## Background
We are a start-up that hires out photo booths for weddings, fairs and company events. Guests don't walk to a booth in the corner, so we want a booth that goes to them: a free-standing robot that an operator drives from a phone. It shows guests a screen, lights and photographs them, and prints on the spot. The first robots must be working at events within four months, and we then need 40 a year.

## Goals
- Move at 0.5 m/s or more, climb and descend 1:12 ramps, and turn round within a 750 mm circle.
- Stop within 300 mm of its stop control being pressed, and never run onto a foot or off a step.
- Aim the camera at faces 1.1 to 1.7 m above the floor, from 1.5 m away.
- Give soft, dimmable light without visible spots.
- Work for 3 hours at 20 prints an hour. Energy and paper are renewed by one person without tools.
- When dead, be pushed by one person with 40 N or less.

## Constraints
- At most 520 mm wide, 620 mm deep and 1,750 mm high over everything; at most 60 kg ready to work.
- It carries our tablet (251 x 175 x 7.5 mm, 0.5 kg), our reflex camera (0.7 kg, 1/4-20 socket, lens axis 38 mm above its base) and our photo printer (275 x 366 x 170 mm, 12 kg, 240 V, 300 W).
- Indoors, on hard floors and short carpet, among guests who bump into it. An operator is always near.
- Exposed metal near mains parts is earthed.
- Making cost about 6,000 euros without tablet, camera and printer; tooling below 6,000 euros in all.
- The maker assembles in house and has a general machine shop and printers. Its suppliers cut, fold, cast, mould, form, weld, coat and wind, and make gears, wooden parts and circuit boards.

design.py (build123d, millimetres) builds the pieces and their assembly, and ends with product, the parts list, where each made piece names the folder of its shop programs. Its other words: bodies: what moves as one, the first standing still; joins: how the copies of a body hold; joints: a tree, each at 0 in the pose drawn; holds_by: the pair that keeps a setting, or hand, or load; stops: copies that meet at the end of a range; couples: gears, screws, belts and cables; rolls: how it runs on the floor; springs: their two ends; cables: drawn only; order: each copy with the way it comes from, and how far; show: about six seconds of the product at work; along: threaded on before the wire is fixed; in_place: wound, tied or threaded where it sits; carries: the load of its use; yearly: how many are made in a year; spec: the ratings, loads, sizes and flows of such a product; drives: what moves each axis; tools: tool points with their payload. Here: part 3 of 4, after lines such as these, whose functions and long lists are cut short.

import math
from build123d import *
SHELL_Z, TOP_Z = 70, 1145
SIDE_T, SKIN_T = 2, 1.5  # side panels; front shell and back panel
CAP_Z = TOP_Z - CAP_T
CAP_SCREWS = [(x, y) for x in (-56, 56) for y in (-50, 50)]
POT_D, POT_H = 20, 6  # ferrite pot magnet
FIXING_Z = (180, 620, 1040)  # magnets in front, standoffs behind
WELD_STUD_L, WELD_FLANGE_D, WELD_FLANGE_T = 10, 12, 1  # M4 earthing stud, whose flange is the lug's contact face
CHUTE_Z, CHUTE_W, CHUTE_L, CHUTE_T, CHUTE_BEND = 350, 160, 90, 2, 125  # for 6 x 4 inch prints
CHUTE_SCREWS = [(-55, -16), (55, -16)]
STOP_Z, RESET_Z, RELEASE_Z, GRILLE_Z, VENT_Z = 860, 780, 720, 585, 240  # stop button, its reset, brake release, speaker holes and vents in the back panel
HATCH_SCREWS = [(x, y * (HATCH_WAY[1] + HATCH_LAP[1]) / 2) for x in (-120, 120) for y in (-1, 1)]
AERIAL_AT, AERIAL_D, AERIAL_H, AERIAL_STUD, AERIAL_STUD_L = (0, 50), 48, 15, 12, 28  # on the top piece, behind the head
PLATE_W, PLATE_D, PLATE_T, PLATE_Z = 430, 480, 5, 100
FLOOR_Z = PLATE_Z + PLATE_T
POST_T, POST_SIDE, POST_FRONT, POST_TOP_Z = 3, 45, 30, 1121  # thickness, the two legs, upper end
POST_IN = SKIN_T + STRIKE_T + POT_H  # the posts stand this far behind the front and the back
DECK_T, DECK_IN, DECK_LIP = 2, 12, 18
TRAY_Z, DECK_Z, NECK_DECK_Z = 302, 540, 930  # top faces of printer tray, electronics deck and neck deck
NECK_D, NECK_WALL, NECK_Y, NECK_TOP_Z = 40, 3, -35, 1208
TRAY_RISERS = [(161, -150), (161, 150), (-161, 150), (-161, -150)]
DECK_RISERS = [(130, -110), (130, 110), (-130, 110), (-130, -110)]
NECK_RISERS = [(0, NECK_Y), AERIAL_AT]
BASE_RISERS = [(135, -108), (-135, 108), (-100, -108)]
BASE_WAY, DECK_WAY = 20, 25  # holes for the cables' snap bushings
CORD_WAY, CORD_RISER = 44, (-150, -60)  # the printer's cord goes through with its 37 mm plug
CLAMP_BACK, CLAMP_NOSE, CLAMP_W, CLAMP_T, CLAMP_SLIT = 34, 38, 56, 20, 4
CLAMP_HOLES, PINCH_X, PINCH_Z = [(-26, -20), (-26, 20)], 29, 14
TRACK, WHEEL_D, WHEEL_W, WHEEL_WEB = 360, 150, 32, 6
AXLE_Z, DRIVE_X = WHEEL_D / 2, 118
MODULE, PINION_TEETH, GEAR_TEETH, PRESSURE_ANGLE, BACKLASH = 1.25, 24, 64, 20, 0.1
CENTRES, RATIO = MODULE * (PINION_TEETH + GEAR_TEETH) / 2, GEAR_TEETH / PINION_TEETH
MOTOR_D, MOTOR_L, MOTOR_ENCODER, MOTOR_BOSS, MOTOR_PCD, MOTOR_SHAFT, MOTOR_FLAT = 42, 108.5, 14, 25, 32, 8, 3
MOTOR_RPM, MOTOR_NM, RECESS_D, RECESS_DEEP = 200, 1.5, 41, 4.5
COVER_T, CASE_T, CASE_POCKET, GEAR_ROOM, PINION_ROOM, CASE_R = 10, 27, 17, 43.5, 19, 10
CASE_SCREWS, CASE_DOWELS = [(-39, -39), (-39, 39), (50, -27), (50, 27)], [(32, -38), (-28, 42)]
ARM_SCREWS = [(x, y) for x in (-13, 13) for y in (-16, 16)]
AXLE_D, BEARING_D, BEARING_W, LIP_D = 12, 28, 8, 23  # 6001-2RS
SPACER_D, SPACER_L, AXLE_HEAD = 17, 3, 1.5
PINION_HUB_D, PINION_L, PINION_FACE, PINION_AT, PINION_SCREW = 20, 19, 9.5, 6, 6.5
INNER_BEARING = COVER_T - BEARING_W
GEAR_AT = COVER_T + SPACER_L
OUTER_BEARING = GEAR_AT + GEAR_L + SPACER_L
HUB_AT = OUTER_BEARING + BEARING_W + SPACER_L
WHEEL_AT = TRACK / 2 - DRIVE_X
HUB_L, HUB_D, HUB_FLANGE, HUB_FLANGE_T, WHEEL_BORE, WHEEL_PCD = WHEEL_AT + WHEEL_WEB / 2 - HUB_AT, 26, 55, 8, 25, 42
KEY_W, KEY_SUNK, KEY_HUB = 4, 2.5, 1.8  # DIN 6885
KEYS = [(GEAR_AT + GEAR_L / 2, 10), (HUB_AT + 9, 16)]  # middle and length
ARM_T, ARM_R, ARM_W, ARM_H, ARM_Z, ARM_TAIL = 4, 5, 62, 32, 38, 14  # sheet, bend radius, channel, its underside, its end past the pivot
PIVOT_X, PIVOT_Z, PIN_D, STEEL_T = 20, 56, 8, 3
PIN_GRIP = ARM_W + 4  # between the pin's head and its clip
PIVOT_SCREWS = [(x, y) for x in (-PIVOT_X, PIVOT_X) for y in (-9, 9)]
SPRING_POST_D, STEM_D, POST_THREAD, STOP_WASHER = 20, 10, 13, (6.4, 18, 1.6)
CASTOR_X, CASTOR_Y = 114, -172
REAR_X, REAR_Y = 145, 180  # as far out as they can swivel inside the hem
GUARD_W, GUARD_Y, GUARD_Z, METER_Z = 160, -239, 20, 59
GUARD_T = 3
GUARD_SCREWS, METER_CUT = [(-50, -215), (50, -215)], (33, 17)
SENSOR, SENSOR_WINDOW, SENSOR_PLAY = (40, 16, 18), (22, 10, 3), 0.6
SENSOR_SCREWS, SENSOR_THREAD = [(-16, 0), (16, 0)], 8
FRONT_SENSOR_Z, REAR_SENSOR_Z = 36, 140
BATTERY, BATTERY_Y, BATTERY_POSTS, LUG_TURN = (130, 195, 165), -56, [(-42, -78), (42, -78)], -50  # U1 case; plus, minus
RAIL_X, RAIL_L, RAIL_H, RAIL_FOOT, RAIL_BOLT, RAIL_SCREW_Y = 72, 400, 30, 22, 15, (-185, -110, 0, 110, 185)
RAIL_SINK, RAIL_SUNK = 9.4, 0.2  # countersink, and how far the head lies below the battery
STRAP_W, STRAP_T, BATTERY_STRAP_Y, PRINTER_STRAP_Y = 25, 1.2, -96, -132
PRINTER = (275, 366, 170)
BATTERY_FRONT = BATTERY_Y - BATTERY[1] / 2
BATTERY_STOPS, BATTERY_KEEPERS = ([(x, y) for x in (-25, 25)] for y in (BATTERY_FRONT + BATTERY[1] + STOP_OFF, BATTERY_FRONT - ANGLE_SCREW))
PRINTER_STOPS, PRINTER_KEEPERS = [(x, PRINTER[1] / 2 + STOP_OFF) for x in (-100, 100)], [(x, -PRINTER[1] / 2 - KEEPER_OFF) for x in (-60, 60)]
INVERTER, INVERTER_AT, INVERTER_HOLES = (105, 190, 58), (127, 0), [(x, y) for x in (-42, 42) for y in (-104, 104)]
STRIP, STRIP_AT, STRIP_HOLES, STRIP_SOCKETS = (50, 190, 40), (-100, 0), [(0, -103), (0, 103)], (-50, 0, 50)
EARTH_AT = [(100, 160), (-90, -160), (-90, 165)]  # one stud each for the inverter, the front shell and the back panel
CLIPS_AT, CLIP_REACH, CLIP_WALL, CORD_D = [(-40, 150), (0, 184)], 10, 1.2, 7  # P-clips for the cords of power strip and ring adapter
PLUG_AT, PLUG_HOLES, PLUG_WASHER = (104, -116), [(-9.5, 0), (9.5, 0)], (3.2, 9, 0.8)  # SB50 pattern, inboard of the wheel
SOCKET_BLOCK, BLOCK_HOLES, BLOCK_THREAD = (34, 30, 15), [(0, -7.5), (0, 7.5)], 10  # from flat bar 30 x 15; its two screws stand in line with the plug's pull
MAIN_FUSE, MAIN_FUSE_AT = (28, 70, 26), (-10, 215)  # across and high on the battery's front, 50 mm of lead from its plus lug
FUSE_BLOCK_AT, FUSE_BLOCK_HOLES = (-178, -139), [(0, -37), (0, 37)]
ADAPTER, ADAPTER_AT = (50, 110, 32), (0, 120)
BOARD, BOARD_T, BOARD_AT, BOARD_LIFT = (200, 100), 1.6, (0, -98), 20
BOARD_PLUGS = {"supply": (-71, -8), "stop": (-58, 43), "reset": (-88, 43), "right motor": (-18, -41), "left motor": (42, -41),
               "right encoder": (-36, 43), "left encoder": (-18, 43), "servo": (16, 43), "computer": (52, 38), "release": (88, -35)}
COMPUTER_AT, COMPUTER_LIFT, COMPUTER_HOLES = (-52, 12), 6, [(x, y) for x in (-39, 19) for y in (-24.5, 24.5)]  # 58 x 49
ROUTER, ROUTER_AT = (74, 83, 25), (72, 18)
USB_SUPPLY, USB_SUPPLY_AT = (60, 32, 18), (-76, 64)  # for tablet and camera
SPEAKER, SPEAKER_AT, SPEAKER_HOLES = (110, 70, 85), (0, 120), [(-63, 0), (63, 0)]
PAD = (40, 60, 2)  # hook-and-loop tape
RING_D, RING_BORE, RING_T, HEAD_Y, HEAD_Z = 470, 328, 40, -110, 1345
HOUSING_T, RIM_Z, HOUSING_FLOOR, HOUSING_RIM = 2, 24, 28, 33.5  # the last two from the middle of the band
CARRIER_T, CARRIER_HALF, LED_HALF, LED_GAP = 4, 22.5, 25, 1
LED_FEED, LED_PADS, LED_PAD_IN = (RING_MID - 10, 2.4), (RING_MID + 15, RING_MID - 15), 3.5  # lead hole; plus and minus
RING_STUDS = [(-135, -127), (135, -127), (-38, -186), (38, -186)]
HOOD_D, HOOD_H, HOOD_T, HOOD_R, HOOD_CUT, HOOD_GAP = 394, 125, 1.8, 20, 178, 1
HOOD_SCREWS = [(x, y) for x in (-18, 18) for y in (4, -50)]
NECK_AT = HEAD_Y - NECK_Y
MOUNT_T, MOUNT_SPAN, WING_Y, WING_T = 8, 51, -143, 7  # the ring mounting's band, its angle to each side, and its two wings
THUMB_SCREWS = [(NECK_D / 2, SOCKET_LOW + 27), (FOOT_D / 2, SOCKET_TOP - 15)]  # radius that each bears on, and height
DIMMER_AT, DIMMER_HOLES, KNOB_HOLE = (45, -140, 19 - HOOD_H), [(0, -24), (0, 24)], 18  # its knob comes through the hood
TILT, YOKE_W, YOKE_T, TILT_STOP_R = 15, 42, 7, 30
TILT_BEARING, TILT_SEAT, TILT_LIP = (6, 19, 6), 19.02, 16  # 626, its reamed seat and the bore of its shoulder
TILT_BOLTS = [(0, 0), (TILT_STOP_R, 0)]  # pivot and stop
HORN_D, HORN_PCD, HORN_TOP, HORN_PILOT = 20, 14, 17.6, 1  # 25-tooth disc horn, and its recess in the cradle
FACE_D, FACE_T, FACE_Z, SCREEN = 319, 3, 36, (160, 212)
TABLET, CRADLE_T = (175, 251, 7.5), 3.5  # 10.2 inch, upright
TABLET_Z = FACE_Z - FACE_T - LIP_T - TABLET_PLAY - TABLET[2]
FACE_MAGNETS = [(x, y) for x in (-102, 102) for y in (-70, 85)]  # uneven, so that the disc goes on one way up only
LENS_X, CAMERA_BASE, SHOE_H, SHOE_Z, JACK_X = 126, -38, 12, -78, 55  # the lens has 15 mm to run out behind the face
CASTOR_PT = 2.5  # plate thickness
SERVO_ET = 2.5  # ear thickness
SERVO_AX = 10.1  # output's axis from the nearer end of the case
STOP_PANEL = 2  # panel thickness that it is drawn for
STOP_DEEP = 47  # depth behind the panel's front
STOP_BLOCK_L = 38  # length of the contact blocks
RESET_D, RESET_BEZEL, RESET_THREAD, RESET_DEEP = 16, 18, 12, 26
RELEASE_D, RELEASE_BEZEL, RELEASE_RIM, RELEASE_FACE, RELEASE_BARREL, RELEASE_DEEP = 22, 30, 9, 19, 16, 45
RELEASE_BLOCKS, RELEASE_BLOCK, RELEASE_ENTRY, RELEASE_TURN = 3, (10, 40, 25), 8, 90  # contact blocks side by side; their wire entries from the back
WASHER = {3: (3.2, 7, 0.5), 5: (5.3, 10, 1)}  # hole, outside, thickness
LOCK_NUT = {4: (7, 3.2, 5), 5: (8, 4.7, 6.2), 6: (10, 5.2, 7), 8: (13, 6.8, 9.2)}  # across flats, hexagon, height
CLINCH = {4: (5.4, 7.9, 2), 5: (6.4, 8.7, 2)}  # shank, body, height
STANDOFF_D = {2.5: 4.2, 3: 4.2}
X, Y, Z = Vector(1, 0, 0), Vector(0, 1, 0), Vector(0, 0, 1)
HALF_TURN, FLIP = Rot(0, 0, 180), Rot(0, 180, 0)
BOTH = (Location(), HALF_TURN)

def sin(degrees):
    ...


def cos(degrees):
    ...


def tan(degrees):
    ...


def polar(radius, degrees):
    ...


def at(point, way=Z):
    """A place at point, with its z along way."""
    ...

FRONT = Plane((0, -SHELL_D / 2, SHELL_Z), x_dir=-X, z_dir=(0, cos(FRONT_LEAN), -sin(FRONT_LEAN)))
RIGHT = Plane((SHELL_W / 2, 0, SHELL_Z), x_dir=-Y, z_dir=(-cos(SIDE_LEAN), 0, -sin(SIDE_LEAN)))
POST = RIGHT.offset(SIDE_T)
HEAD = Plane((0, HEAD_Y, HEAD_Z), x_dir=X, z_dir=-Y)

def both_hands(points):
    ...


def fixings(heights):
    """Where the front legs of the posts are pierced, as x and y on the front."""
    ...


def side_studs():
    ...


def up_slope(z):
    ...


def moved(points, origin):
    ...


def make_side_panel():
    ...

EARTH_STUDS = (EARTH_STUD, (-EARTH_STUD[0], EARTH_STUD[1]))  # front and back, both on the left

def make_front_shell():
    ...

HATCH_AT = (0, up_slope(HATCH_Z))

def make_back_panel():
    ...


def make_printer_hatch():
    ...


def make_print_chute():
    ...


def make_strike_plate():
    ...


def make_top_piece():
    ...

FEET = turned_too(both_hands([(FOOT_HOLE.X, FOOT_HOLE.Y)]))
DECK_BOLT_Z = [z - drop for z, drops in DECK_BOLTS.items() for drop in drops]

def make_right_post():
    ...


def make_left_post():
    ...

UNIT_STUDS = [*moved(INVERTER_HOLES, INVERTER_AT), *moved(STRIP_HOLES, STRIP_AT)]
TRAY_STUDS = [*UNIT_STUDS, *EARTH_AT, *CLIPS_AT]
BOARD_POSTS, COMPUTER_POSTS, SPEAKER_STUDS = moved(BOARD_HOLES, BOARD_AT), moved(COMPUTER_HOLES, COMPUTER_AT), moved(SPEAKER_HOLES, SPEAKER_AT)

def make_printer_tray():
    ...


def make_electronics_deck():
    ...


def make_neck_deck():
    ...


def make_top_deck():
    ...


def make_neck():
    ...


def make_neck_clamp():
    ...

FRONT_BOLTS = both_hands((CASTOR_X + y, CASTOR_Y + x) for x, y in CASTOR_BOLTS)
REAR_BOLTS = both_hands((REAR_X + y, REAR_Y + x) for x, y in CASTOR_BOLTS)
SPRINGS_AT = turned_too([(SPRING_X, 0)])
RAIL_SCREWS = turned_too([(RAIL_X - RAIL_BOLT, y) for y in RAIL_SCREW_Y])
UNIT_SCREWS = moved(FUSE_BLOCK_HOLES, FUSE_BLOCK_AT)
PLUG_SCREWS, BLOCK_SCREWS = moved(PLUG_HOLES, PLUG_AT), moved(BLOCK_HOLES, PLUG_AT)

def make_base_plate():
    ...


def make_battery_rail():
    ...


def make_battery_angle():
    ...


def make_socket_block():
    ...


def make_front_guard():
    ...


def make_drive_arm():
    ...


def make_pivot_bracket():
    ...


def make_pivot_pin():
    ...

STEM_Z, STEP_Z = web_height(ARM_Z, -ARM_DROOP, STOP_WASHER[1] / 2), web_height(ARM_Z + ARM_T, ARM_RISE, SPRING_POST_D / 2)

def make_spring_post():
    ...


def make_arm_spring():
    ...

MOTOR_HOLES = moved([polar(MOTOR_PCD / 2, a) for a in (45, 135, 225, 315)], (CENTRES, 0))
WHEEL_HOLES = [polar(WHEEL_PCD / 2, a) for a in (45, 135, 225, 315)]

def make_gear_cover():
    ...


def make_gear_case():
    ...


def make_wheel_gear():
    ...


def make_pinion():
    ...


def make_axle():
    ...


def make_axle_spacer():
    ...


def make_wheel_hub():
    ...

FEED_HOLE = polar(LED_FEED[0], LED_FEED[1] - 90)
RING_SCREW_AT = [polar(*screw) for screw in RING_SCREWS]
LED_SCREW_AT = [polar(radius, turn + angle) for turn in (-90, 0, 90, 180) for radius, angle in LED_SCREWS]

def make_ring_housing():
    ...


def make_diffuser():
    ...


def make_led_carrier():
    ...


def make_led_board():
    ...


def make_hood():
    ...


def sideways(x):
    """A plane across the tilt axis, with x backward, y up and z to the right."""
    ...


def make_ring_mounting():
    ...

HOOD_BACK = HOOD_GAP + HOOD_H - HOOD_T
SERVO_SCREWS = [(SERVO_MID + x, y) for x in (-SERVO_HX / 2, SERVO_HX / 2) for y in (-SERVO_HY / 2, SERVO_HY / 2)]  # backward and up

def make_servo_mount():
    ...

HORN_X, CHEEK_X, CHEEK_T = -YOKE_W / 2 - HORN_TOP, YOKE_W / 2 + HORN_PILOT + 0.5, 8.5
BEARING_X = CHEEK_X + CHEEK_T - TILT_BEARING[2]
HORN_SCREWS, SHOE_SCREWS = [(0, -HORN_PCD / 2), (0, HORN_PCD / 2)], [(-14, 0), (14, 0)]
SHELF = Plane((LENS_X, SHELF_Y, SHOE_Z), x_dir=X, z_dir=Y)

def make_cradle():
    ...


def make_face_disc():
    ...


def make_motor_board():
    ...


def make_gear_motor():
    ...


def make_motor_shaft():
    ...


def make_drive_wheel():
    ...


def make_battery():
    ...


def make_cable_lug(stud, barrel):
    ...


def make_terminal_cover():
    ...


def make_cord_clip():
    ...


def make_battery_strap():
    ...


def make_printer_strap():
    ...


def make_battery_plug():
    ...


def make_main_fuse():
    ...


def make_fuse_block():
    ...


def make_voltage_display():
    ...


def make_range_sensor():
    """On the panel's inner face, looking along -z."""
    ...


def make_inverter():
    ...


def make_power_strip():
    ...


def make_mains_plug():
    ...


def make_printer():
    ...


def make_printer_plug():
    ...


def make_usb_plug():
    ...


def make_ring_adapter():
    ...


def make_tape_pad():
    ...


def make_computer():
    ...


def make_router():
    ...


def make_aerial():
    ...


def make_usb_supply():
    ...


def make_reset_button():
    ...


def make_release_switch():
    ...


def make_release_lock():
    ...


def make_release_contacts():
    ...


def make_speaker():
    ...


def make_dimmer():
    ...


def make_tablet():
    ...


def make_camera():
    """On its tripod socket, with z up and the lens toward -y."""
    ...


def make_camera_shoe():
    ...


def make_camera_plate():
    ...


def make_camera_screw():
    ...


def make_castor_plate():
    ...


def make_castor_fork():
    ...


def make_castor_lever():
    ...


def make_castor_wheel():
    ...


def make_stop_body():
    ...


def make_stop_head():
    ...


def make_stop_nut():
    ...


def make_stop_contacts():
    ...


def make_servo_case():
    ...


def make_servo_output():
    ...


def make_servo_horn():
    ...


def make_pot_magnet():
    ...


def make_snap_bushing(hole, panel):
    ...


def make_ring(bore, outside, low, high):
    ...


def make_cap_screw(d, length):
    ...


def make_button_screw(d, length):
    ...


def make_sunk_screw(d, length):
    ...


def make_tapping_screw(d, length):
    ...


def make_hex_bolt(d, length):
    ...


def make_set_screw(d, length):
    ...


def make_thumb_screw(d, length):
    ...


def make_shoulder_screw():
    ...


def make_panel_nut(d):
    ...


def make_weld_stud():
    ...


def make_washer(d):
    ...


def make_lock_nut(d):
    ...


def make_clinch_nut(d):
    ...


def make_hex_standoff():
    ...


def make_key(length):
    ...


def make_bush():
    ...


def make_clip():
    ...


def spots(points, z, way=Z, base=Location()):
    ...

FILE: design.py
def on_posts(heights, depth, way, turns=BOTH):
    """On the posts' front legs, so deep inside the front (and the back), with z pointing in (1) or out (-1)."""
    return [place for turn in turns for place in spots(fixings(heights), depth, Z * way, turn * FRONT.location)]


def in_drives(*places):
    return [drive * place for drive in DRIVES for place in places]


DRIVES = [turn * Plane((DRIVE_X, 0, AXLE_Z), x_dir=Y, z_dir=X).location for turn in BOTH]  # right, left
AHEAD, BEHIND = BOTH[:1], BOTH[1:]
BACK = HALF_TURN * FRONT.location
IN_HEAD = HEAD.location
CASTORS = [Pos(*spot, PLATE_Z) for spot in both_hands([(CASTOR_X, CASTOR_Y), (REAR_X, REAR_Y)])]
LEADING = Rot(0, 0, 90)
GUARD = Plane((0, GUARD_Y, PLATE_Z), x_dir=-X, z_dir=Y).location
BATTERY_TOP = FLOOR_Z + STEEL_T + BATTERY[2] + 3
BATTERY_LUGS = moved(BATTERY_POSTS, (0, BATTERY_Y))
ON_BATTERY = Plane((MAIN_FUSE_AT[0], BATTERY_FRONT, MAIN_FUSE_AT[1]), x_dir=X, z_dir=-Y).location
PLUG_SEAT = FLOOR_Z + SOCKET_BLOCK[2]
PADS = [Pos(*ADAPTER_AT, FLOOR_Z), Pos(*ROUTER_AT, DECK_Z), Pos(*USB_SUPPLY_AT, DECK_Z) * Rot(0, 0, 90), ON_BATTERY]
UNDER_TRAY = TRAY_Z - DECK_T
EARTH_LUGS = [*[Plane((*spot, UNDER_TRAY), x_dir=way, z_dir=-Z).location for spot, way in zip(EARTH_AT, (X, -Y, Y))],
              *[panel * Pos(*spot, SKIN_T + WELD_FLANGE_T) * Rot(0, 0, -90) for panel, spot in zip((FRONT.location, BACK), EARTH_STUDS)]]
TERMINALS = [Pos(*spot, BATTERY_TOP) * Rot(0, 0, LUG_TURN) for spot in BATTERY_LUGS]
INVERTER_PLACE, STRIP_PLACE = (Pos(*spot, UNDER_TRAY) * FLIP for spot in (INVERTER_AT, STRIP_AT))
MAINS_PLUGS = [INVERTER_PLACE * at((-16, -INVERTER[1] / 2, 30), -Y), *[STRIP_PLACE * Pos(0, y, STRIP[2]) for y in STRIP_SOCKETS[::2]]]
CLAMPS = [Pos(0, NECK_Y, NECK_DECK_Z), Pos(0, NECK_Y, CAP_Z - DECK_T) * FLIP]
STOP = BACK * Pos(0, up_slope(STOP_Z)) * FLIP
RESET = BACK * Pos(0, up_slope(RESET_Z)) * FLIP
RELEASE = BACK * Pos(0, up_slope(RELEASE_Z)) * FLIP
SENSOR_WALLS = [(GUARD * Pos(0, FRONT_SENSOR_Z - PLATE_Z), GUARD_T), (BACK * Pos(0, up_slope(REAR_SENSOR_Z)), SKIN_T)]  # outer face and thickness
SENSORS = [wall * Pos(0, 0, thickness) for wall, thickness in SENSOR_WALLS]
HATCH = BACK * Pos(*HATCH_AT)
CHUTE = BACK * Pos(0, up_slope(CHUTE_Z))
BOARD_Z, COMPUTER_Z = DECK_Z + BOARD_LIFT, DECK_Z + COMPUTER_LIFT
LED_Z = HOUSING_T + CARRIER_T
LED_BOARDS = [IN_HEAD * Pos(0, 0, LED_Z) * Rot(0, 0, turn) for turn in (-90, 0, 90, 180)]
SERVO = IN_HEAD * Plane((-YOKE_W / 2, 0, 0), x_dir=Z, z_dir=-X).location
DIMMER = IN_HEAD * Pos(*DIMMER_AT) * FLIP
SHOE = IN_HEAD * SHELF.location
PINION_TURN = Pos(CENTRES, 0, 0) * Rot(0, 0, 180 / PINION_TEETH)


def beside(x):
    return IN_HEAD * sideways(x).location


if __name__ == "__main__":
    m3x6, m4x6, m4x8, m5x8 = make_button_screw(3, 6), make_button_screw(4, 6), make_button_screw(4, 8), make_button_screw(5, 8)
    nut = {d: make_lock_nut(d) for d in LOCK_NUT}
    clinch = {d: make_clinch_nut(d) for d in CLINCH}
    stud, castor_bolt, m6x20 = make_ring(0, 4, 0, 12), make_hex_bolt(8, 20), make_hex_bolt(6, 20)
    inner_ring, outer_ring = make_ring(AXLE_D, 17.1, 0, BEARING_W), make_ring(17.4, BEARING_D, 0, BEARING_W)
    m6x12, thumb_screw = make_button_screw(6, 12), make_thumb_screw(4, 8)
    side_panel, right_post, left_post, rail, arm = make_side_panel(), make_right_post(), make_left_post(), make_battery_rail(), make_drive_arm()
    case, cover, gear, pinion, axle, hub = make_gear_case(), make_gear_cover(), make_wheel_gear(), make_pinion(), make_axle(), make_wheel_hub()
    motor, shaft, wheel, spacer, clamp = make_gear_motor(), make_motor_shaft(), make_drive_wheel(), make_axle_spacer(), make_neck_clamp()
    castor_plate, castor_fork, castor_wheel = make_castor_plate(), make_castor_fork(), make_castor_wheel()
    strike, magnet, led_board, battery_plug = make_strike_plate(), make_pot_magnet(), make_led_board(), make_battery_plug()
    assembly = Compound(children=[
        Pos(0, 0, PLATE_Z) * make_base_plate(),  # Base plate-1
        *[turn * Pos(0, 0, ARM_Z) * arm for turn in BOTH],  # Drive arm
        *[p * m6x12 for p in in_drives(*spots(ARM_SCREWS, -ARM_T, -Z))],  # Gearbox screw
        *[p * cover for p in DRIVES],  # Gear cover
        *[p * case for p in in_drives(Pos(0, 0, COVER_T))],  # Gear case
        *[p * make_ring(0, 4, 0, 16) for p in in_drives(*spots(CASE_DOWELS, 2))],  # Dowel
        *[p * make_cap_screw(4, 35) for p in in_drives(*spots(CASE_SCREWS, COVER_T + CASE_T))],  # Case screw
        *[p * motor for p in in_drives(Pos(CENTRES, 0, 0))],  # Gear motor
        *[p * shaft for p in in_drives(PINION_TURN)],  # Motor shaft
        *[p * make_cap_screw(4, 12) for p in in_drives(*spots(MOTOR_HOLES, COVER_T - RECESS_DEEP))],  # Motor screw
        *[p * pinion for p in in_drives(PINION_TURN * Pos(0, 0, PINION_AT))],  # Pinion
        *[p * make_set_screw(5, 6) for p in in_drives(PINION_TURN * at((MOTOR_FLAT + 6, 0, PINION_AT + PINION_SCREW), X))],  # Pinion screw
        *[p * outer_ring for p in in_drives(Pos(0, 0, INNER_BEARING), Pos(0, 0, OUTER_BEARING))],  # Axle bearing outer
        *[p * inner_ring for p in in_drives(Pos(0, 0, INNER_BEARING), Pos(0, 0, OUTER_BEARING))],  # Axle bearing inner
        *[p * axle for p in DRIVES],  # Axle
        *[p * spacer for p in in_drives(*[Pos(0, 0, z - SPACER_L) for z in (GEAR_AT, OUTER_BEARING, HUB_AT)])],  # Axle spacer
        *[p * make_key(KEYS[0][1]) for p in in_drives(Pos(AXLE_D / 2 - KEY_SUNK, 0, KEYS[0][0]) * Rot(0, 90, 0))],  # Gear key
        *[p * make_key(KEYS[1][1]) for p in in_drives(Pos(AXLE_D / 2 - KEY_SUNK, 0, KEYS[1][0]) * Rot(0, 90, 0))],  # Hub key
        *[p * gear for p in in_drives(Pos(0, 0, GEAR_AT))],  # Wheel gear
        *[p * hub for p in in_drives(Pos(0, 0, HUB_AT))],  # Wheel hub
        *[p * make_ring(4.3, 16, 0, 1.2) for p in in_drives(Pos(0, 0, HUB_AT + HUB_L))],  # End washer
        *[p * m4x8 for p in in_drives(Pos(0, 0, HUB_AT + HUB_L + 1.2))],  # End screw
        *[p * wheel for p in in_drives(Pos(0, 0, WHEEL_AT))],  # Drive wheel
        *[p * make_button_screw(5, 12) for p in in_drives(*spots(WHEEL_HOLES, WHEEL_AT + WHEEL_WEB / 2))],  # Wheel screw
        *[p * LEADING * castor_plate for p in CASTORS],  # Castor plate
        *[p * LEADING * castor_fork for p in CASTORS],  # Castor fork
        *[p * LEADING * castor_wheel for p in CASTORS],  # Castor wheel
        *[p * LEADING * make_castor_lever() for p in CASTORS],  # Castor lever
        *[p * castor_bolt for p in spots(FRONT_BOLTS + REAR_BOLTS, PLATE_Z - CASTOR_PT, -Z)],  # Castor bolt
        *[p * nut[8] for p in spots(FRONT_BOLTS + REAR_BOLTS, FLOOR_Z)],  # Castor nut
        Pos(0, 0, PLATE_Z) * FLIP * make_pivot_bracket(),  # Pivot bracket-1
        *[p * m5x8 for p in spots(PIVOT_SCREWS, PLATE_Z - STEEL_T, -Z)],  # Pivot screw
        *[turn * at((PIVOT_X, hand * (ARM_W / 2 - ARM_T), PIVOT_Z), -Y * hand) * make_bush() for turn in BOTH for hand in (1, -1)],  # Arm bush
        *[turn * at((PIVOT_X, -PIN_GRIP / 2, PIVOT_Z), -Y) * make_pivot_pin() for turn in BOTH],  # Pivot pin
        *[turn * Plane((PIVOT_X, PIN_GRIP / 2 + 0.05, PIVOT_Z), x_dir=Z, z_dir=Y).location * make_clip() for turn in BOTH],  # Pin clip
        *[p * make_spring_post() for p in spots(SPRINGS_AT, STEM_Z)],  # Spring post
        *[p * make_arm_spring() for p in spots(SPRINGS_AT, ARM_Z + ARM_T)],  # Arm spring
        *[p * make_ring(*STOP_WASHER[:2], 0, STOP_WASHER[2]) for p in spots(SPRINGS_AT, STEM_Z, -Z)],  # Stop washer

        *[p * m6x12 for p in spots(SPRINGS_AT, FLOOR_Z) + spots(SPRINGS_AT, STEM_Z - STOP_WASHER[2], -Z)],  # Spring screw
        GUARD * make_front_guard(),  # Front guard-1
        *[p * m4x8 for p in spots(GUARD_SCREWS, PLATE_Z - GUARD_T, -Z)],  # Guard screw
        GUARD * Pos(0, METER_Z - PLATE_Z) * make_voltage_display(),  # Voltage display-1
        *[p * make_range_sensor() for p in SENSORS],  # Range sensor
        *[p * make_button_screw(3, 8) for wall, _ in SENSOR_WALLS for p in spots(SENSOR_SCREWS, 0, -Z, wall)],  # Sensor screw
        *[turn * Pos(RAIL_X, 0, FLOOR_Z) * rail for turn in BOTH],  # Battery rail
        *[p * make_sunk_screw(4, 8) for p in spots(RAIL_SCREWS, FLOOR_Z + STEEL_T - RAIL_SUNK)],  # Rail screw
        *[p * make_snap_bushing(BASE_WAY, PLATE_T) for p in spots(BASE_RISERS, FLOOR_Z)],  # Base bushing
        Pos(0, BATTERY_Y, FLOOR_Z + STEEL_T) * make_battery(),  # Battery-1
        *[p * make_cable_lug(6, 8) for p in TERMINALS],  # Battery lug
        *[p * make_terminal_cover() for p in TERMINALS],  # Terminal cover
        *[p * make_button_screw(6, 10) for p in spots(BATTERY_LUGS, BATTERY_TOP + 1)],  # Terminal screw
        Pos(0, BATTERY_STRAP_Y, FLOOR_Z) * make_battery_strap(),  # Battery strap-1
        *[p * make_hex_standoff() for p in spots(BATTERY_STOPS, FLOOR_Z)],  # Battery stop
        Pos(0, BATTERY_FRONT, FLOOR_Z) * make_battery_angle(),  # Battery angle-1
        *[p * thumb_screw for p in spots(BATTERY_KEEPERS, FLOOR_Z + STEEL_T)],  # Battery keeper
        Pos(*PLUG_AT, FLOOR_Z) * make_socket_block(),  # Socket block-1
        *[p * make_button_screw(5, 16) for p in spots(BLOCK_SCREWS, PLATE_Z, -Z)],  # Block screw
        Pos(*PLUG_AT, PLUG_SEAT) * battery_plug,  # Battery socket-1
        Pos(PLUG_AT[0], PLUG_AT[1] - 44, PLUG_SEAT) * HALF_TURN * battery_plug,  # Battery plug-1
        *[p * make_ring(*PLUG_WASHER[:2], 0, PLUG_WASHER[2]) for p in spots(PLUG_SCREWS, PLUG_SEAT + 16)],  # Socket washer
        *[p * make_cap_screw(3, 25) for p in spots(PLUG_SCREWS, PLUG_SEAT + 16 + PLUG_WASHER[2])],  # Socket screw
        ON_BATTERY * Pos(0, 0, PAD[2]) * make_main_fuse(),  # Main fuse-1
        Pos(*FUSE_BLOCK_AT, FLOOR_Z) * make_fuse_block(),  # Fuse block-1
        *[p * m4x8 for p in spots(UNIT_SCREWS, FLOOR_Z + 3)],  # Fuse screw
        *[p * make_tape_pad() for p in PADS],  # Tape pad
        Pos(*ADAPTER_AT, FLOOR_Z + PAD[2]) * make_ring_adapter(),  # Ring adapter-1
        *[turn * POST.location * right_post for turn in BOTH],  # Right post
        *[turn * POST.location * left_post for turn in BOTH],  # Left post
        *[p * m6x20 for p in spots(FEET, PLATE_Z, -Z)],  # Foot bolt
        *[p * nut[6] for p in spots(FEET, FLOOR_Z + POST_T)],  # Foot nut
        *[p * clinch[4] for p in on_posts(FIXING_Z, POST_IN + POST_T, 1)],  # Post nut
        Pos(0, 0, TRAY_Z) * make_printer_tray(),  # Printer tray-1
        Pos(0, 0, DECK_Z) * make_electronics_deck(),  # Electronics deck-1
        Pos(0, 0, NECK_DECK_Z) * make_neck_deck(),  # Neck deck-1
        Pos(0, 0, CAP_Z) * make_top_deck(),  # Top deck-1
        *[p * clinch[5] for p in on_posts(DECK_BOLT_Z, POST_IN + POST_T + DECK_T, 1)],  # Deck nut
        *[p * m5x8 for p in on_posts(DECK_BOLT_Z, POST_IN, -1)],  # Frame screw
        *[p * make_snap_bushing(DECK_WAY, DECK_T) for p in spots(TRAY_RISERS, TRAY_Z) + spots(DECK_RISERS, DECK_Z) + spots(NECK_RISERS, NECK_DECK_Z)],  # Deck bushing
        Pos(*CORD_RISER, TRAY_Z) * make_snap_bushing(CORD_WAY, DECK_T),  # Cord bushing-1
        *[p * stud for p in spots(TRAY_STUDS, TRAY_Z, -Z)],  # Tray stud
        *[p * nut[4] for points, held in ((UNIT_STUDS, 2), (EARTH_AT, 1), (CLIPS_AT, 2 * CLIP_WALL), (PRINTER_STOPS, 0)) for p in spots(points, UNDER_TRAY - held, -Z)],  # Tray nut
        *[p * make_cable_lug(4, 3) for p in EARTH_LUGS],  # Earth lug
        *[p * make_weld_stud() for p in EARTH_LUGS[3:]],  # Earth stud
        *[p * Pos(0, 0, 1) * nut[4] for p in EARTH_LUGS[3:]],  # Earth nut
        *[Pos(*spot, UNDER_TRAY) * Rot(180, 0, 0) * make_cord_clip() for spot in CLIPS_AT],  # Cord clip
        *[p * make_hex_standoff() for p in spots(PRINTER_STOPS, TRAY_Z)],  # Printer stop
        *[p * clinch[4] for p in spots(PRINTER_KEEPERS, UNDER_TRAY, -Z)],  # Keeper nut
        *[p * thumb_screw for p in spots(PRINTER_KEEPERS, TRAY_Z)],  # Printer keeper
        INVERTER_PLACE * make_inverter(),  # Inverter-1
        STRIP_PLACE * make_power_strip(),  # Power strip-1
        *[p * make_mains_plug() for p in MAINS_PLUGS],  # Mains plug
        Pos(0, 0, TRAY_Z) * make_printer(),  # Printer-1
        Pos(-100, -PRINTER[1] / 2, TRAY_Z + 60) * make_printer_plug(),  # Printer plug-1
        Pos(100, -PRINTER[1] / 2, TRAY_Z + 59.5) * make_usb_plug(),  # USB plug-1
        Pos(0, PRINTER_STRAP_Y, TRAY_Z) * make_printer_strap(),  # Printer strap-1
        *[p * make_ring(3, STANDOFF_D[3], 0, DECK_T + BOARD_LIFT) for p in spots(BOARD_POSTS, DECK_Z - DECK_T)],  # Board standoff
        Pos(*BOARD_AT, BOARD_Z) * make_motor_board(),  # Motor board-1
        *[p * m3x6 for p in spots(BOARD_POSTS, BOARD_Z + BOARD_T)],  # Board screw
        *[p * make_ring(2.5, STANDOFF_D[2.5], 0, DECK_T + COMPUTER_LIFT) for p in spots(COMPUTER_POSTS, DECK_Z - DECK_T)],  # Computer standoff
        Pos(*COMPUTER_AT, COMPUTER_Z) * make_computer(),  # Computer-1
        *[p * make_cap_screw(2.5, 6) for p in spots(COMPUTER_POSTS, COMPUTER_Z + BOARD_T)],  # Computer screw
        Pos(*ROUTER_AT, DECK_Z + PAD[2]) * make_router(),  # Router-1
        Pos(*USB_SUPPLY_AT, DECK_Z + PAD[2]) * make_usb_supply(),  # USB supply-1
        *[p * stud for p in spots(SPEAKER_STUDS, DECK_Z - DECK_T)],  # Speaker stud
        Pos(*SPEAKER_AT, DECK_Z) * make_speaker(),  # Speaker-1
        *[p * nut[4] for p in spots(SPEAKER_STUDS, DECK_Z + 2)],  # Speaker nut
        *[p * clamp for p in CLAMPS],  # Neck clamp
        *[c * p * make_button_screw(5, 12) for c in CLAMPS for p in spots(CLAMP_HOLES, -DECK_T, -Z)],  # Clamp screw
        *[c * at((PINCH_X, -CLAMP_W / 2, PINCH_Z), -Y) * make_cap_screw(5, 45) for c in CLAMPS],  # Pinch screw
        Pos(0, NECK_Y, NECK_DECK_Z) * make_neck(),  # Neck-1
        Pos(0, 0, CAP_Z) * make_top_piece(),  # Top piece-1
        *[p * make_tapping_screw(4.2, 13) for p in spots(CAP_SCREWS, CAP_Z - DECK_T, -Z)],  # Top screw
        Pos(*AERIAL_AT, TOP_Z) * make_aerial(),  # Aerial-1
        at((*AERIAL_AT, CAP_Z - DECK_T), -Z) * make_panel_nut(AERIAL_STUD),  # Aerial nut-1
        *[turn * RIGHT.location * side_panel for turn in BOTH],  # Side panel
        *[p * stud for turn in BOTH for p in spots(side_studs(), 0, Z, turn * RIGHT.location)],  # Side stud
        *[p * nut[4] for turn in BOTH for p in spots(side_studs(), SIDE_T + POST_T, Z, turn * RIGHT.location)],  # Side nut
        *[p * make_hex_standoff() for p in on_posts(FIXING_Z, POST_IN, -1, BEHIND)],  # Back standoff
        BACK * make_back_panel(),  # Back panel-1
        *[p * m4x8 for p in on_posts(FIXING_Z, 0, -1, BEHIND)],  # Back screw
        *[p * clinch[4] for p in spots(HATCH_SCREWS, SKIN_T, Z, HATCH)],  # Hatch nut
        BACK * Pos(0, 0, -SKIN_T) * make_printer_hatch(),  # Printer hatch-1
        *[p * thumb_screw for p in spots(HATCH_SCREWS, -SKIN_T, -Z, HATCH)],  # Hatch screw
        CHUTE * make_print_chute(),  # Print chute-1
        *[p * clinch[4] for p in spots(CHUTE_SCREWS, CHUTE_T, Z, CHUTE)],  # Chute nut
        *[p * m4x6 for p in spots(CHUTE_SCREWS, -SKIN_T, -Z, CHUTE)],  # Chute screw
        STOP * make_stop_body(),  # Stop button-1
        STOP * make_stop_head(),  # Stop head-1
        STOP * Pos(0, 0, STOP_PANEL - SKIN_T) * make_stop_nut(),  # Stop nut-1
        STOP * make_stop_contacts(),  # Stop contacts-1
        RESET * make_reset_button(),  # Reset button-1
        RESET * at((0, 0, -SKIN_T), -Z) * make_panel_nut(RESET_D),  # Reset nut-1
        RELEASE * make_release_switch(),  # Release switch-1
        RELEASE * make_release_lock(),  # Release lock-1
        RELEASE * Pos(0, 0, STOP_PANEL - SKIN_T) * make_stop_nut(),  # Release nut-1
        RELEASE * make_release_contacts(),  # Release contacts-1
        *[p * magnet for p in on_posts(FIXING_Z, POST_IN, -1, AHEAD)],  # Pot magnet
        *[p * make_sunk_screw(4, 12) for p in on_posts(FIXING_Z, POST_IN - POT_H + 0.62, -1, AHEAD)],  # Magnet screw
        FRONT.location * make_front_shell(),  # Front shell-1
        *[p * strike for p in on_posts(FIXING_Z, SKIN_T, 1, AHEAD)],  # Strike plate
        IN_HEAD * make_ring_mounting(),  # Ring mounting-1
        *[beside(-radius - 13) * at((-NECK_AT, y, 0), -Z) * make_ring(5, 6, -8, 0) for radius, y in THUMB_SCREWS],  # Thumb insert
        *[beside(-radius - 16) * at((-NECK_AT, y, 0), -Z) * make_thumb_screw(5, 16) for radius, y in THUMB_SCREWS],  # Thumb screw
        DIMMER * make_dimmer(),  # Dimmer-1
        *[p * make_tapping_screw(2.9, 9.5) for p in spots(DIMMER_HOLES, 2.5, Z, DIMMER)],  # Dimmer screw
        IN_HEAD * make_ring_housing(),  # Ring housing-1
        IN_HEAD * Pos(0, 0, HOUSING_T) * make_led_carrier(),  # LED carrier-1
        *[p * make_ring(0, 5, 0, 25) for p in spots(RING_STUDS, LED_Z, -Z, IN_HEAD)],  # Ring stud
        *[p * make_washer(5) for p in spots(RING_STUDS, -MOUNT_T, -Z, IN_HEAD)],  # Stud washer
        *[p * nut[5] for p in spots(RING_STUDS, -MOUNT_T - WASHER[5][2], -Z, IN_HEAD)],  # Ring nut
        *[p * make_washer(3) for p in spots(RING_SCREW_AT, 0, -Z, IN_HEAD)],  # Ring washer
        *[p * m3x6 for p in spots(RING_SCREW_AT, -WASHER[3][2], -Z, IN_HEAD)],  # Ring screw
        *[p * led_board for p in LED_BOARDS],  # LED board
        *[p * make_button_screw(3, 5) for p in spots(LED_SCREW_AT, LED_Z + BOARD_T, Z, IN_HEAD)],  # LED screw
        IN_HEAD * make_diffuser(),  # Diffuser-1
        IN_HEAD * make_servo_mount(),  # Servo mount-1
        SERVO * make_servo_case(),  # Servo-1
        SERVO * make_servo_output(),  # Servo output-1
        SERVO * make_servo_horn(),  # Servo horn-1
        SERVO * Pos(0, 0, HORN_TOP) * make_button_screw(3, 6),  # Spline screw-1
        *[p * make_tapping_screw(2.9, 9.5) for p in spots(SERVO_SCREWS, -SERVO_ET, -Z, beside(-YOKE_W / 2))],  # Servo screw
        *[p * make_ring(5, 6, -8, 0) for p in spots(TILT_BOLTS, 0, Z, beside(YOKE_W / 2))],  # Tilt insert
        beside(YOKE_W / 2) * make_shoulder_screw(),  # Tilt pivot-1
        beside(YOKE_W / 2) * Pos(TILT_STOP_R, 0) * make_cap_screw(5, 8),  # Tilt stop-1
        beside(BEARING_X) * make_ring(11.1, TILT_BEARING[1], 0, TILT_BEARING[2]),  # Tilt bearing outer-1
        beside(BEARING_X) * make_ring(TILT_BEARING[0], 10.2, 0, TILT_BEARING[2]),  # Tilt bearing inner-1
        IN_HEAD * make_cradle(),  # Cradle-1
        *[p * make_button_screw(3, 10) for p in spots(HORN_SCREWS, 0, -Z, beside(HORN_X - 6))],  # Horn screw
        *[p * make_ring(0, 12, 0, 3) for z in (6, 3) for p in spots(FACE_MAGNETS, FACE_Z - FACE_T - z, Z, IN_HEAD)],  # Face magnet
        IN_HEAD * Pos(0, 0, TABLET_Z) * make_tablet(),  # Tablet-1
        IN_HEAD * Pos(0, 0, FACE_Z - FACE_T) * make_face_disc(),  # Face disc-1
        SHOE * make_camera_shoe(),  # Camera shoe-1
        *[p * make_button_screw(4, 10) for p in spots(SHOE_SCREWS, -6, -Z, SHOE)],  # Shoe screw
        SHOE * make_camera_plate(),  # Camera plate-1
        SHOE * Pos(0, 0, SHOE_H - 2.5) * FLIP * make_camera_screw(),  # Camera screw-1
        SHOE * Pos(0, 0, SHOE_H) * make_camera(),  # Camera-1
        *[p * make_ring(4, 5, -8, 0) for p in spots(HOOD_SCREWS, -HOOD_BACK, -Z, IN_HEAD)],  # Hood insert
        IN_HEAD * Pos(0, 0, -HOOD_GAP) * FLIP * make_hood(),  # Hood-1
        *[p * thumb_screw for p in spots(HOOD_SCREWS, -HOOD_GAP - HOOD_H, -Z, IN_HEAD)],  # Hood screw
    ])


# ================================================================ the product
def n(name, *numbers):
    """Names of copies: n("Axle", 2), or n("Axle", 1, 2) for a run of them."""
    first, last = numbers[0], numbers[-1]
    return [f"{name}-{k}" for k in range(first, last + 1)]


def one(*names):
    return [f"{name}-1" for name in names]


def sided(side, **counts):
    """The copies of the right (0) or the left (1) drive unit."""
    return [copy for name, count in counts.items() for copy in n(name.replace("_", " "), side * count + 1, (side + 1) * count)]


def put(copies, way, travel=30):
    return {"put": [copies] if isinstance(copies, str) else copies, "from": list(Vector(way)), "travel": travel}


def group(name, first, *steps):
    return {"group": name, "steps": [{"put": [first]}, *steps]}


def made(folder, material, finish):
    return {"folder": folder, "material": material, "finish": finish}


def bought(name, material, finish, grams, **more):
    return {"bought": name, "material": material, "finish": finish, "grams": grams, **more}


def thread(d, start, end, male=False):
    return {"male": male, "d": d, "pitch": {3: 0.5, 4: 0.7, 5: 0.8, 6: 1, 6.35: 1.27, 12: 1, 16: 1, 22: 1.5}[d], "from": list(start), "to": list(end)}


def tapped(d, points, top, bottom):
    return [thread(d, (x, y, top), (x, y, bottom)) for x, y in points]


def head(x, y, z):
    return HEAD.from_local_coords((x, y, z))


def lead(d, colour, *way, start="frame", on_face=0):
    """A cable in straight runs through these points, bent round each corner; the first lies on the body start, and the last on_face of them tilt with the face."""
    way = [Vector(point) for point in way]
    runs = [b - a for a, b in zip(way, way[1:])]
    body = [start] + ["frame"] * (len(way) - on_face - 1) + ["face"] * on_face
    through = [[body[0], list(way[0]), list(runs[0].normalized())]]
    for k, (before, after) in enumerate(zip(runs, runs[1:]), 1):
        reach = max(3.4 * d * tan(before.get_angle(after) / 2), d)
        through += [[body[k], list(way[k] + run.normalized() * side * min(reach, 0.96 * run.length if end else 0.48 * run.length)), list(run.normalized())]
                    for run, side, end in ((before, -1, k == 1), (after, 1, k == len(runs) - 1))]
    return {"d": d, "finish": f"{colour} rubber", "through": [*through, [body[-1], list(way[-1]), list(runs[-1].normalized())]]}


def riser(k, dx, dy):
    """Up through a bushing of the printer tray, past the printer and to just below the deck, so far off the bushings' middles."""
    (x, y), (u, v) = TRAY_RISERS[k], DECK_RISERS[k]
    return [(x + dx, y + dy, TRAY_Z - 40), (x + dx, y + dy, TRAY_Z + 30), (0.93 * x + dx, 0.9 * y + dy, TRAY_Z + PRINTER[2] + 6), (u + dx, v + dy, DECK_Z - 28)]


def to_board(plug, start, z):
    """From above a deck bushing, across at height z and down into a socket of the motor board."""
    x, y = moved([BOARD_PLUGS[plug]], BOARD_AT)[0]
    return [(start[0], start[1], z), (x, y, z), (x, y, BOARD_Z + BOARD_T)]


def from_board(plug, z):
    return to_board(plug, (0, 0), z)[:0:-1]


def up_neck(dx, dy, top):
    return [(dx, NECK_Y + dy, NECK_DECK_Z - 50), (dx, NECK_Y + dy, top)]


def motor_lead(side, kind, d, off, z):
    """From a motor's socket under the base plate to the motor board."""
    hand, k = (-1, 2) if side == "right" else (1, 0)
    (x, y), end = BASE_RISERS[hand < 0], MOTOR_L + MOTOR_ENCODER + 4 - DRIVE_X
    rise, y0 = riser(k, 0, hand * 1.5 * off), hand * (1.6 * off - CENTRES)
    return lead(d, "black" if kind == "motor" else "grey", (hand * end, y0, AXLE_Z), (hand * 45, y0, AXLE_Z), (x, y + hand * off, AXLE_Z), (x, y + hand * off, 160),
                *rise, *to_board(f"{side} {kind}", rise[-1], z), start=f"{side} arm")


def led_pad(turn, radius, end):
    """The middle of a solder pad near either end of the LED board that starts at this angle."""
    along, across = math.sqrt(radius ** 2 - LED_PAD_IN ** 2), LED_PAD_IN
    return (IN_HEAD * Rot(0, 0, turn) * Pos(*((across, along) if end else (along, across)), LED_Z + BOARD_T + 0.8)).position


DIMMER_SIDE = (DIMMER_AT[0] + 15, DIMMER_AT[2] - 10)  # where its leads go in


def ring_wire(colour, radius, dx):
    x, y = FEED_HOLE[0] + dx, FEED_HOLE[1]
    pad = led_pad(-90, radius, 0)
    low, (side, back) = WING_Y - 8 - dx, DIMMER_SIDE
    return lead(1.6, colour, head(side, low, back), head(side + 12, low, back), head(side + 12, low, -26), head(x, low, -26), head(x, y, -26), head(x, y, LED_Z + 19),
                pad + Vector(22, -16.4, 0), pad + X * 22, pad)


SHEET, STEEL, STRONG_STEEL, ALLOY = "aluminium 5052-H32", "mild steel S235", "structural steel S355", "aluminium 6061-T6"
MOTOR = "planetary gear motor 42 mm, 12 V, 200 rpm, 1.5 N m, 5.5 A, with Hall encoder"
CASTOR = "swivel castor with side brake, top plate 77 x 67, 75 x 25 rubber, 60 kg"
SERVO_NAME = "hobby servo standard 60 g, digital, 180 deg, 2 N m"
STOP_NAME = "emergency stop button 22 mm, 40 mm head, twist release, 2 NC"
PLUG_NAME = "two-pole battery connector, SB50 type, for 16 mm2"
AERIAL_NAME = "screw-mount puck aerial 48 x 15, cellular and Wi-Fi, M12 stud, two SMA leads"
RESET_NAME = "push button 16 mm, momentary, 1 NO, 24 V 2 A"
RELEASE_NAME = "panel key switch 22 mm, 2 positions, maintained, 3 NC, 10 A"
STANDARD = {
    "ISO4017 M6x20": ("Foot bolt",), "ISO4017 M8x20": ("Castor bolt",),
    "ISO10511 M4": ("Tray nut", "Speaker nut", "Side nut", "Earth nut"), "ISO7040 M5": ("Ring nut",), "ISO7040 M6": ("Foot nut",), "ISO7040 M8": ("Castor nut",),
    "ISO4762 M2.5x6": ("Computer screw",), "ISO4762 M3x25": ("Socket screw",), "ISO4762 M4x12": ("Motor screw",),
    "ISO4762 M4x35": ("Case screw",), "ISO4762 M5x8": ("Tilt stop",), "ISO4762 M5x45": ("Pinch screw",),
    "ISO7380 M3x5": ("LED screw",), "ISO7380 M3x6": ("Board screw", "Spline screw", "Ring screw"), "ISO7380 M3x8": ("Sensor screw",), "ISO7380 M3x10": ("Horn screw",),
    "ISO7380 M4x6": ("Chute screw",), "ISO7380 M4x8": ("End screw", "Guard screw", "Fuse screw", "Back screw"), "ISO7380 M4x10": ("Shoe screw",),
    "ISO7380 M5x8": ("Pivot screw", "Frame screw"), "ISO7380 M5x12": ("Clamp screw", "Wheel screw"), "ISO7380 M5x16": ("Block screw",),
    "ISO7380 M6x10": ("Terminal screw",), "ISO7380 M6x12": ("Spring screw", "Gearbox screw"), "ISO10642 M4x8": ("Rail screw",), "ISO10642 M4x12": ("Magnet screw",), "ISO4026 M5x6": ("Pinion screw",),
    "ISO7089 M3": ("Ring washer",), "ISO7089 M5": ("Stud washer",), "TAPPING 2.9x9.5": ("Dimmer screw", "Servo screw"), "TAPPING 4.2x13": ("Top screw",),
    "CLINCH M4": ("Post nut", "Chute nut", "Hatch nut", "Keeper nut"), "CLINCH M5": ("Deck nut",), "STUD M4x12": ("Tray stud", "Speaker stud", "Side stud"), "STUD M5x25": ("Ring stud",),
    "STANDOFF M2.5x8": ("Computer standoff",), "STANDOFF M3x22": ("Board standoff",),
    "INSERT M4x8": ("Hood insert",), "INSERT M5x8": ("Thumb insert", "Tilt insert"),
    "BEARING 6001": ("Axle bearing outer", "Axle bearing inner"), "BEARING 626": ("Tilt bearing outer", "Tilt bearing inner"),
    "ISO2338 4x16": ("Dowel",), "DIN6799 7": ("Pin clip",), "MAGNET 12x3": ("Face magnet",),
}
OUT_FRONT, OUT_RIGHT = -FRONT.z_dir, -RIGHT.z_dir
OUT_BACK, OUT_LEFT = Vector(0, -OUT_FRONT.Y, OUT_FRONT.Z), Vector(-OUT_RIGHT.X, 0, OUT_RIGHT.Z)
POSTS = ["Right post-1", "Left post-2", "Right post-2", "Left post-1"]  # front right, front left, rear left, rear right
DECKS = ["Printer tray-1", "Printer tray-1", "Electronics deck-1", "Neck deck-1", "Top deck-1"]  # by row of bolts
FIXINGS = 2 * len(FIXING_Z)


def post_of(k):
    """The post that carries the clinch nut of that number."""
    return POSTS[2 * ((k - 1) // FIXINGS) + (k - 1) % 2]


def with_nuts(post):
    way = -OUT_FRONT if post in POSTS[:2] else -OUT_BACK
    return group(post[:-2].lower() + " " + post[-1], post, put([f"Post nut-{k}" for k in range(1, 2 * FIXINGS + 1) if post_of(k) == post], way, 5))


def deck_nuts(first, last):
    """Clinch nuts of these rows of bolts, in front and behind."""
    rows = 2 * len(DECKS)
    return [put(n("Deck nut", 2 * first - 1, 2 * last), -OUT_FRONT, 5), put(n("Deck nut", rows + 2 * first - 1, rows + 2 * last), -OUT_BACK, 5)]


def drive_steps(side):
    def its(**counts):
        return sided(side, **counts)

    name, out, k = SIDES[side], X * (1 - 2 * side), side + 1
    ahead = Y * (1 - 2 * side)
    screw_way = (DRIVES[side] * PINION_TURN * Pos(1, 0, 0)).position - (DRIVES[side] * PINION_TURN).position
    return [
        group(f"{name} case", f"Gear case-{k}", put([f"Axle bearing outer-{2 * k}", f"Axle bearing inner-{2 * k}"], -out)),
        group(f"{name} arm", f"Drive arm-{k}", put(f"Arm bush-{2 * k - 1}", -ahead, 8), put(f"Arm bush-{2 * k}", ahead, 8)),
        group(f"{name} drive", f"Gear cover-{k}", put(its(Dowel=2), out), put([f"Axle bearing outer-{2 * k - 1}", f"Axle bearing inner-{2 * k - 1}"], out),
              put(its(Gear_motor=1, Motor_shaft=1), -out), put(its(Motor_screw=4), out), put(its(Pinion=1), out), put(its(Pinion_screw=1), screw_way, 9),
              put(its(Axle=1), -out, 70), put(f"Axle spacer-{3 * k - 2}", out, 60), put(its(Gear_key=1), ahead, 6), put(its(Wheel_gear=1), out, 60), put(f"Axle spacer-{3 * k - 1}", out, 50),
              put(f"@{name} case", out, 60), put(its(Case_screw=4), out, 40), put(f"Axle spacer-{3 * k}", out, 35), put(its(Hub_key=1), ahead, 6), put(its(Wheel_hub=1), out),
              put(its(End_washer=1), out), put(its(End_screw=1), out), put(its(Drive_wheel=1), out), put(its(Wheel_screw=4), out),
              put(f"@{name} arm", -out), put(its(Gearbox_screw=4), -out, 15)),
        put(f"@{name} drive", -Z, 70), put(its(Pivot_pin=1), -ahead, 80), put(its(Pin_clip=1), -Z, 15), put(its(Stop_washer=1), -Z, 10), put(f"Spring screw-{k + 2}", -Z, 15),
    ]


def castor(k):
    return [f"Castor plate-{k}", f"Castor fork-{k}", f"Castor wheel-{k}", f"Castor lever-{k}"]


def castor_bolts(points):
    """Each goes in sideways under the plate, clear of the fork, and then up."""
    middles = [min((place.position for place in CASTORS), key=lambda middle: math.dist((middle.X, middle.Y), point)) for point in points]
    return [{"put": [f"Castor bolt-{k}"], "path": [[0, 0, -21], [math.copysign(12, x - middle.X), 0, 0], [0, 0, -90]]} for k, ((x, _), middle) in enumerate(zip(points, middles), 1)]


def foot_nuts(first):
    """Each goes in from the middle of the front or the back, into the angle of its post."""
    return [{"put": [f"Foot nut-{k}"], "path": [[0, 0, 14], [math.copysign(30, -x), 0, 0], [0, math.copysign(60, y), 0]]} for k, (x, y) in list(enumerate(FEET, 1))[first - 1:first + 1]]


def side_nuts(first, outward):
    """Each goes in through the open front or back, and onto its stud."""
    return [{"put": [f"Side nut-{k}" for k in range(first + row, first + 8, 2)], "path": [list(outward * -36), [0, math.copysign(90, outward.X * (2 * row - 1)), 0]]} for row in (0, 1)]


def earthing(k, outward):
    return [put(f"Earth stud-{k}", -outward, 15), put(f"Earth lug-{3 + k}", -outward, 15), put(f"Earth nut-{k}", -outward, 15)]


def earth_lead(k):
    """From its stud under the tray down in a slack loop, and up into the lug on the front shell (1) or the back panel (2)."""
    (start, out), (end, ahead) = ([(lug * Pos(reach, 0, 1.5)).position for reach in (14.8, 26)] for lug in (EARTH_LUGS[k], EARTH_LUGS[k + 2]))
    return lead(2.5, "green", start, out, (out.X, out.Y, FLOOR_Z + 40), end + (ahead - end) * 3.5, end)


def at_release(x, end, reach=0):
    """So far beyond a wire entry at the upper (1) or the lower (-1) end of the key switch's contact blocks."""
    return (RELEASE * Pos(x, end * (RELEASE_BLOCK[1] / 2 + reach), RELEASE_ENTRY - RELEASE_DEEP)).position


def sensor_lead(way, k, z):
    """From the front (0) or the rear (1) range sensor along this way, across at height z, and down into an upper USB socket of the computer."""
    start, out = ((SENSORS[k] * Pos(-SENSOR[0] / 2 - reach, 0, SENSOR[2] - 5)).position for reach in (0, 15))
    port = USB_PORTS[k]
    return lead(4, "grey", start, out, *way, (*way[-1][:2], z), (10, port, z), (10, port, USB_HIGH), (USB_FACE, port, USB_HIGH))


USB_FACE, USB_PORTS, USB_LOW, USB_HIGH = COMPUTER_AT[0] + 44.5, (COMPUTER_AT[1] - 19, COMPUTER_AT[1] - 1), COMPUTER_Z + 5.5, COMPUTER_Z + 13.5
ADAPTER_END = ADAPTER_AT[1] + ADAPTER[1] / 2
STOP_END = (STOP * Pos(0, -STOP_BLOCK_L / 2, 8 - STOP_DEEP)).position
RESET_WAY = [*[(RESET * Pos(0, 0, -RESET_DEEP - reach)).position for reach in (0, 25)], *to_board("reset", (-70, 20), 675)]
CHUTE_WAY = (CHUTE * Pos(0, -cos(CHUTE_BEND), sin(CHUTE_BEND))).position - CHUTE.position
LUG_WAY = Vector(*polar(1, LUG_TURN), 0)
LUG_ENDS = [Vector(*spot, BATTERY_TOP + 4) + LUG_WAY * 22.2 for spot in BATTERY_LUGS]

PLUG_Z, FUSE_TOP, INVERTER_DC = PLUG_SEAT + 8, FLOOR_Z + 20, UNDER_TRAY - 44
PLUG_PLUS, PLUG_MINUS, PLUG_FRONT, SOCKET_BACK = PLUG_AT[0] - 8, PLUG_AT[0] + 8, PLUG_AT[1] - 64, PLUG_AT[1] + 20
FUSE_LEAD = LUG_ENDS[0] + LUG_WAY * 28  # the plus lead turns down here, into the main fuse
FUSE_IN, FUSE_OUT = (Vector(FUSE_LEAD.X, FUSE_LEAD.Y, MAIN_FUSE_AT[1] + way * MAIN_FUSE[1] / 2) for way in (1, -1))
USB_IN, USB_OUT, USB_Z = USB_SUPPLY_AT[0] - USB_SUPPLY[0] / 2, USB_SUPPLY_AT[0] + USB_SUPPLY[0] / 2 - 8, DECK_Z + PAD[2] + 9
TABLET_MID, GRIP_AT = TABLET_Z + TABLET[2] / 2, (LENS_X - 59, SHOE_Z + 26)  # the camera's supply goes in under its grip
USB_LOOP = 85  # the camera's USB lead arches over the servo mount, and the arch rolls as the face tilts
(STRIP_CORD, ADAPTER_CORD), CORD_Z = (y - CLIP_REACH for _, y in CLIPS_AT), UNDER_TRAY - CLIP_WALL - CORD_D / 2
SERVO_WAY = [*from_board("servo", 700), *up_neck(0, -5, HEAD_Z - 50), head(3.5, 18, -45), head(3.5, 18, 16), head(2.2, 0, 16), head(1.7, 0, SERVO_AX - 1)]
SIDES, CASTOR_NAMES = ("right", "left"), ("right castor", "left castor", "right rear castor", "left rear castor")
WHEEL_NM, WHEEL_SPEED = round(0.95 * MOTOR_NM * RATIO, 1), 6 * MOTOR_RPM / RATIO

product = {
    "name": "Roaming photo booth robot",
    "yearly": 40,
    "pieces": {
        "Side panel": made("side_panel", SHEET, "#d9d3d0 paint"),
        "Front shell": made("front_shell", SHEET, "#1c1715 paint"),
        "Back panel": made("back_panel", SHEET, "#d9d3d0 paint"),
        "Print chute": made("print_chute", SHEET, "#d9d3d0 paint"),
        "Printer hatch": made("printer_hatch", SHEET, "#d9d3d0 paint"),
        "Strike plate": made("strike_plate", "free-cutting steel 11SMnPb30", "zinc steel"),
        "Top piece": made("top_piece", "plywood", "#d9d3d0 paint"),
        "Right post": made("right_post", SHEET, "aluminium"),
        "Left post": made("left_post", SHEET, "aluminium"),
        "Printer tray": made("printer_tray", SHEET, "aluminium"),
        "Electronics deck": made("electronics_deck", SHEET, "aluminium"),
        "Neck deck": made("neck_deck", SHEET, "aluminium"),
        "Top deck": made("top_deck", SHEET, "aluminium"),
        "Neck": made("neck", ALLOY, "aluminium"),
        "Neck clamp": made("neck_clamp", ALLOY, "aluminium"),
        "Base plate": made("base_plate", ALLOY, "aluminium"),
        "Battery rail": made("battery_rail", STEEL, "zinc steel"),
        "Battery angle": made("battery_angle", STEEL, "zinc steel"),
        "Socket block": made("socket_block", ALLOY, "aluminium"),
        "Front guard": made("front_guard", SHEET, "black paint"),
        "Drive arm": made("drive_arm", STRONG_STEEL, "zinc steel"),
        "Pivot bracket": made("pivot_bracket", STEEL, "zinc steel"),
        "Pivot pin": made("pivot_pin", "stainless steel 303", "stainless steel"),
        "Spring post": made("spring_post", "stainless steel 303", "stainless steel"),
        "Arm spring": made("arm_spring", "spring steel", "steel"),
        "Gear cover": made("gear_cover", ALLOY, "aluminium"),
        "Gear case": made("gear_case", ALLOY, "aluminium"),
        "Wheel gear": made("wheel_gear", "steel C45", "steel"),
        "Pinion": made("pinion", "steel C45", "steel"),
        "Axle": made("axle", "steel C45", "steel"),
        "Axle spacer": made("axle_spacer", "stainless steel 303", "stainless steel"),
        "Wheel hub": made("wheel_hub", ALLOY, "aluminium"),
        "Ring housing": made("ring_housing", "ABS", "black plastic"),
        "Diffuser": made("diffuser", "PC", "#bcd3f0 plastic"),
        "LED carrier": made("led_carrier", SHEET, "aluminium"),
        "LED board": made("led_board", "FR4", "white plastic"),
        "Hood": made("hood", "ABS", "black plastic"),
        "Ring mounting": made("ring_mounting", "PA12", "black plastic"),
        "Servo mount": made("servo_mount", "PA12", "black plastic"),
        "Cradle": made("cradle", "PA12", "black plastic"),
        "Face disc": made("face_disc", "acrylic", "#0b0a0e plastic"),
        "Motor board": made("motor_board", "FR4", "green plastic"),
        **{piece: {"bought": name} for name, pieces in STANDARD.items() for piece in pieces},
        "Gear motor": bought(MOTOR, "steel and zinc", "steel", 650, threads=tapped(4, moved(MOTOR_HOLES, (-CENTRES, 0)), 0, -8)),
        "Motor shaft": bought(MOTOR, "steel C45", "steel", 12),
        "Gear key": bought("parallel key DIN6885 A 4 x 4 x 10, steel C45", "steel C45", "bright steel", 1.15),
        "Hub key": bought("parallel key DIN6885 A 4 x 4 x 16, steel C45", "steel C45", "bright steel", 1.9),
        "End washer": bought("large or penny washer M4, 16 x 1.2, zinc steel", "zinc steel", "zinc steel", 1.8),
        "Stop washer": bought("large washer ISO 7093 M6, 18 x 1.6, zinc steel", "zinc steel", "zinc steel", 2.8),
        "Socket washer": bought("large or penny washer ISO7093 M3, 9 x 0.8, zinc steel", "mild steel", "zinc steel", 0.35),
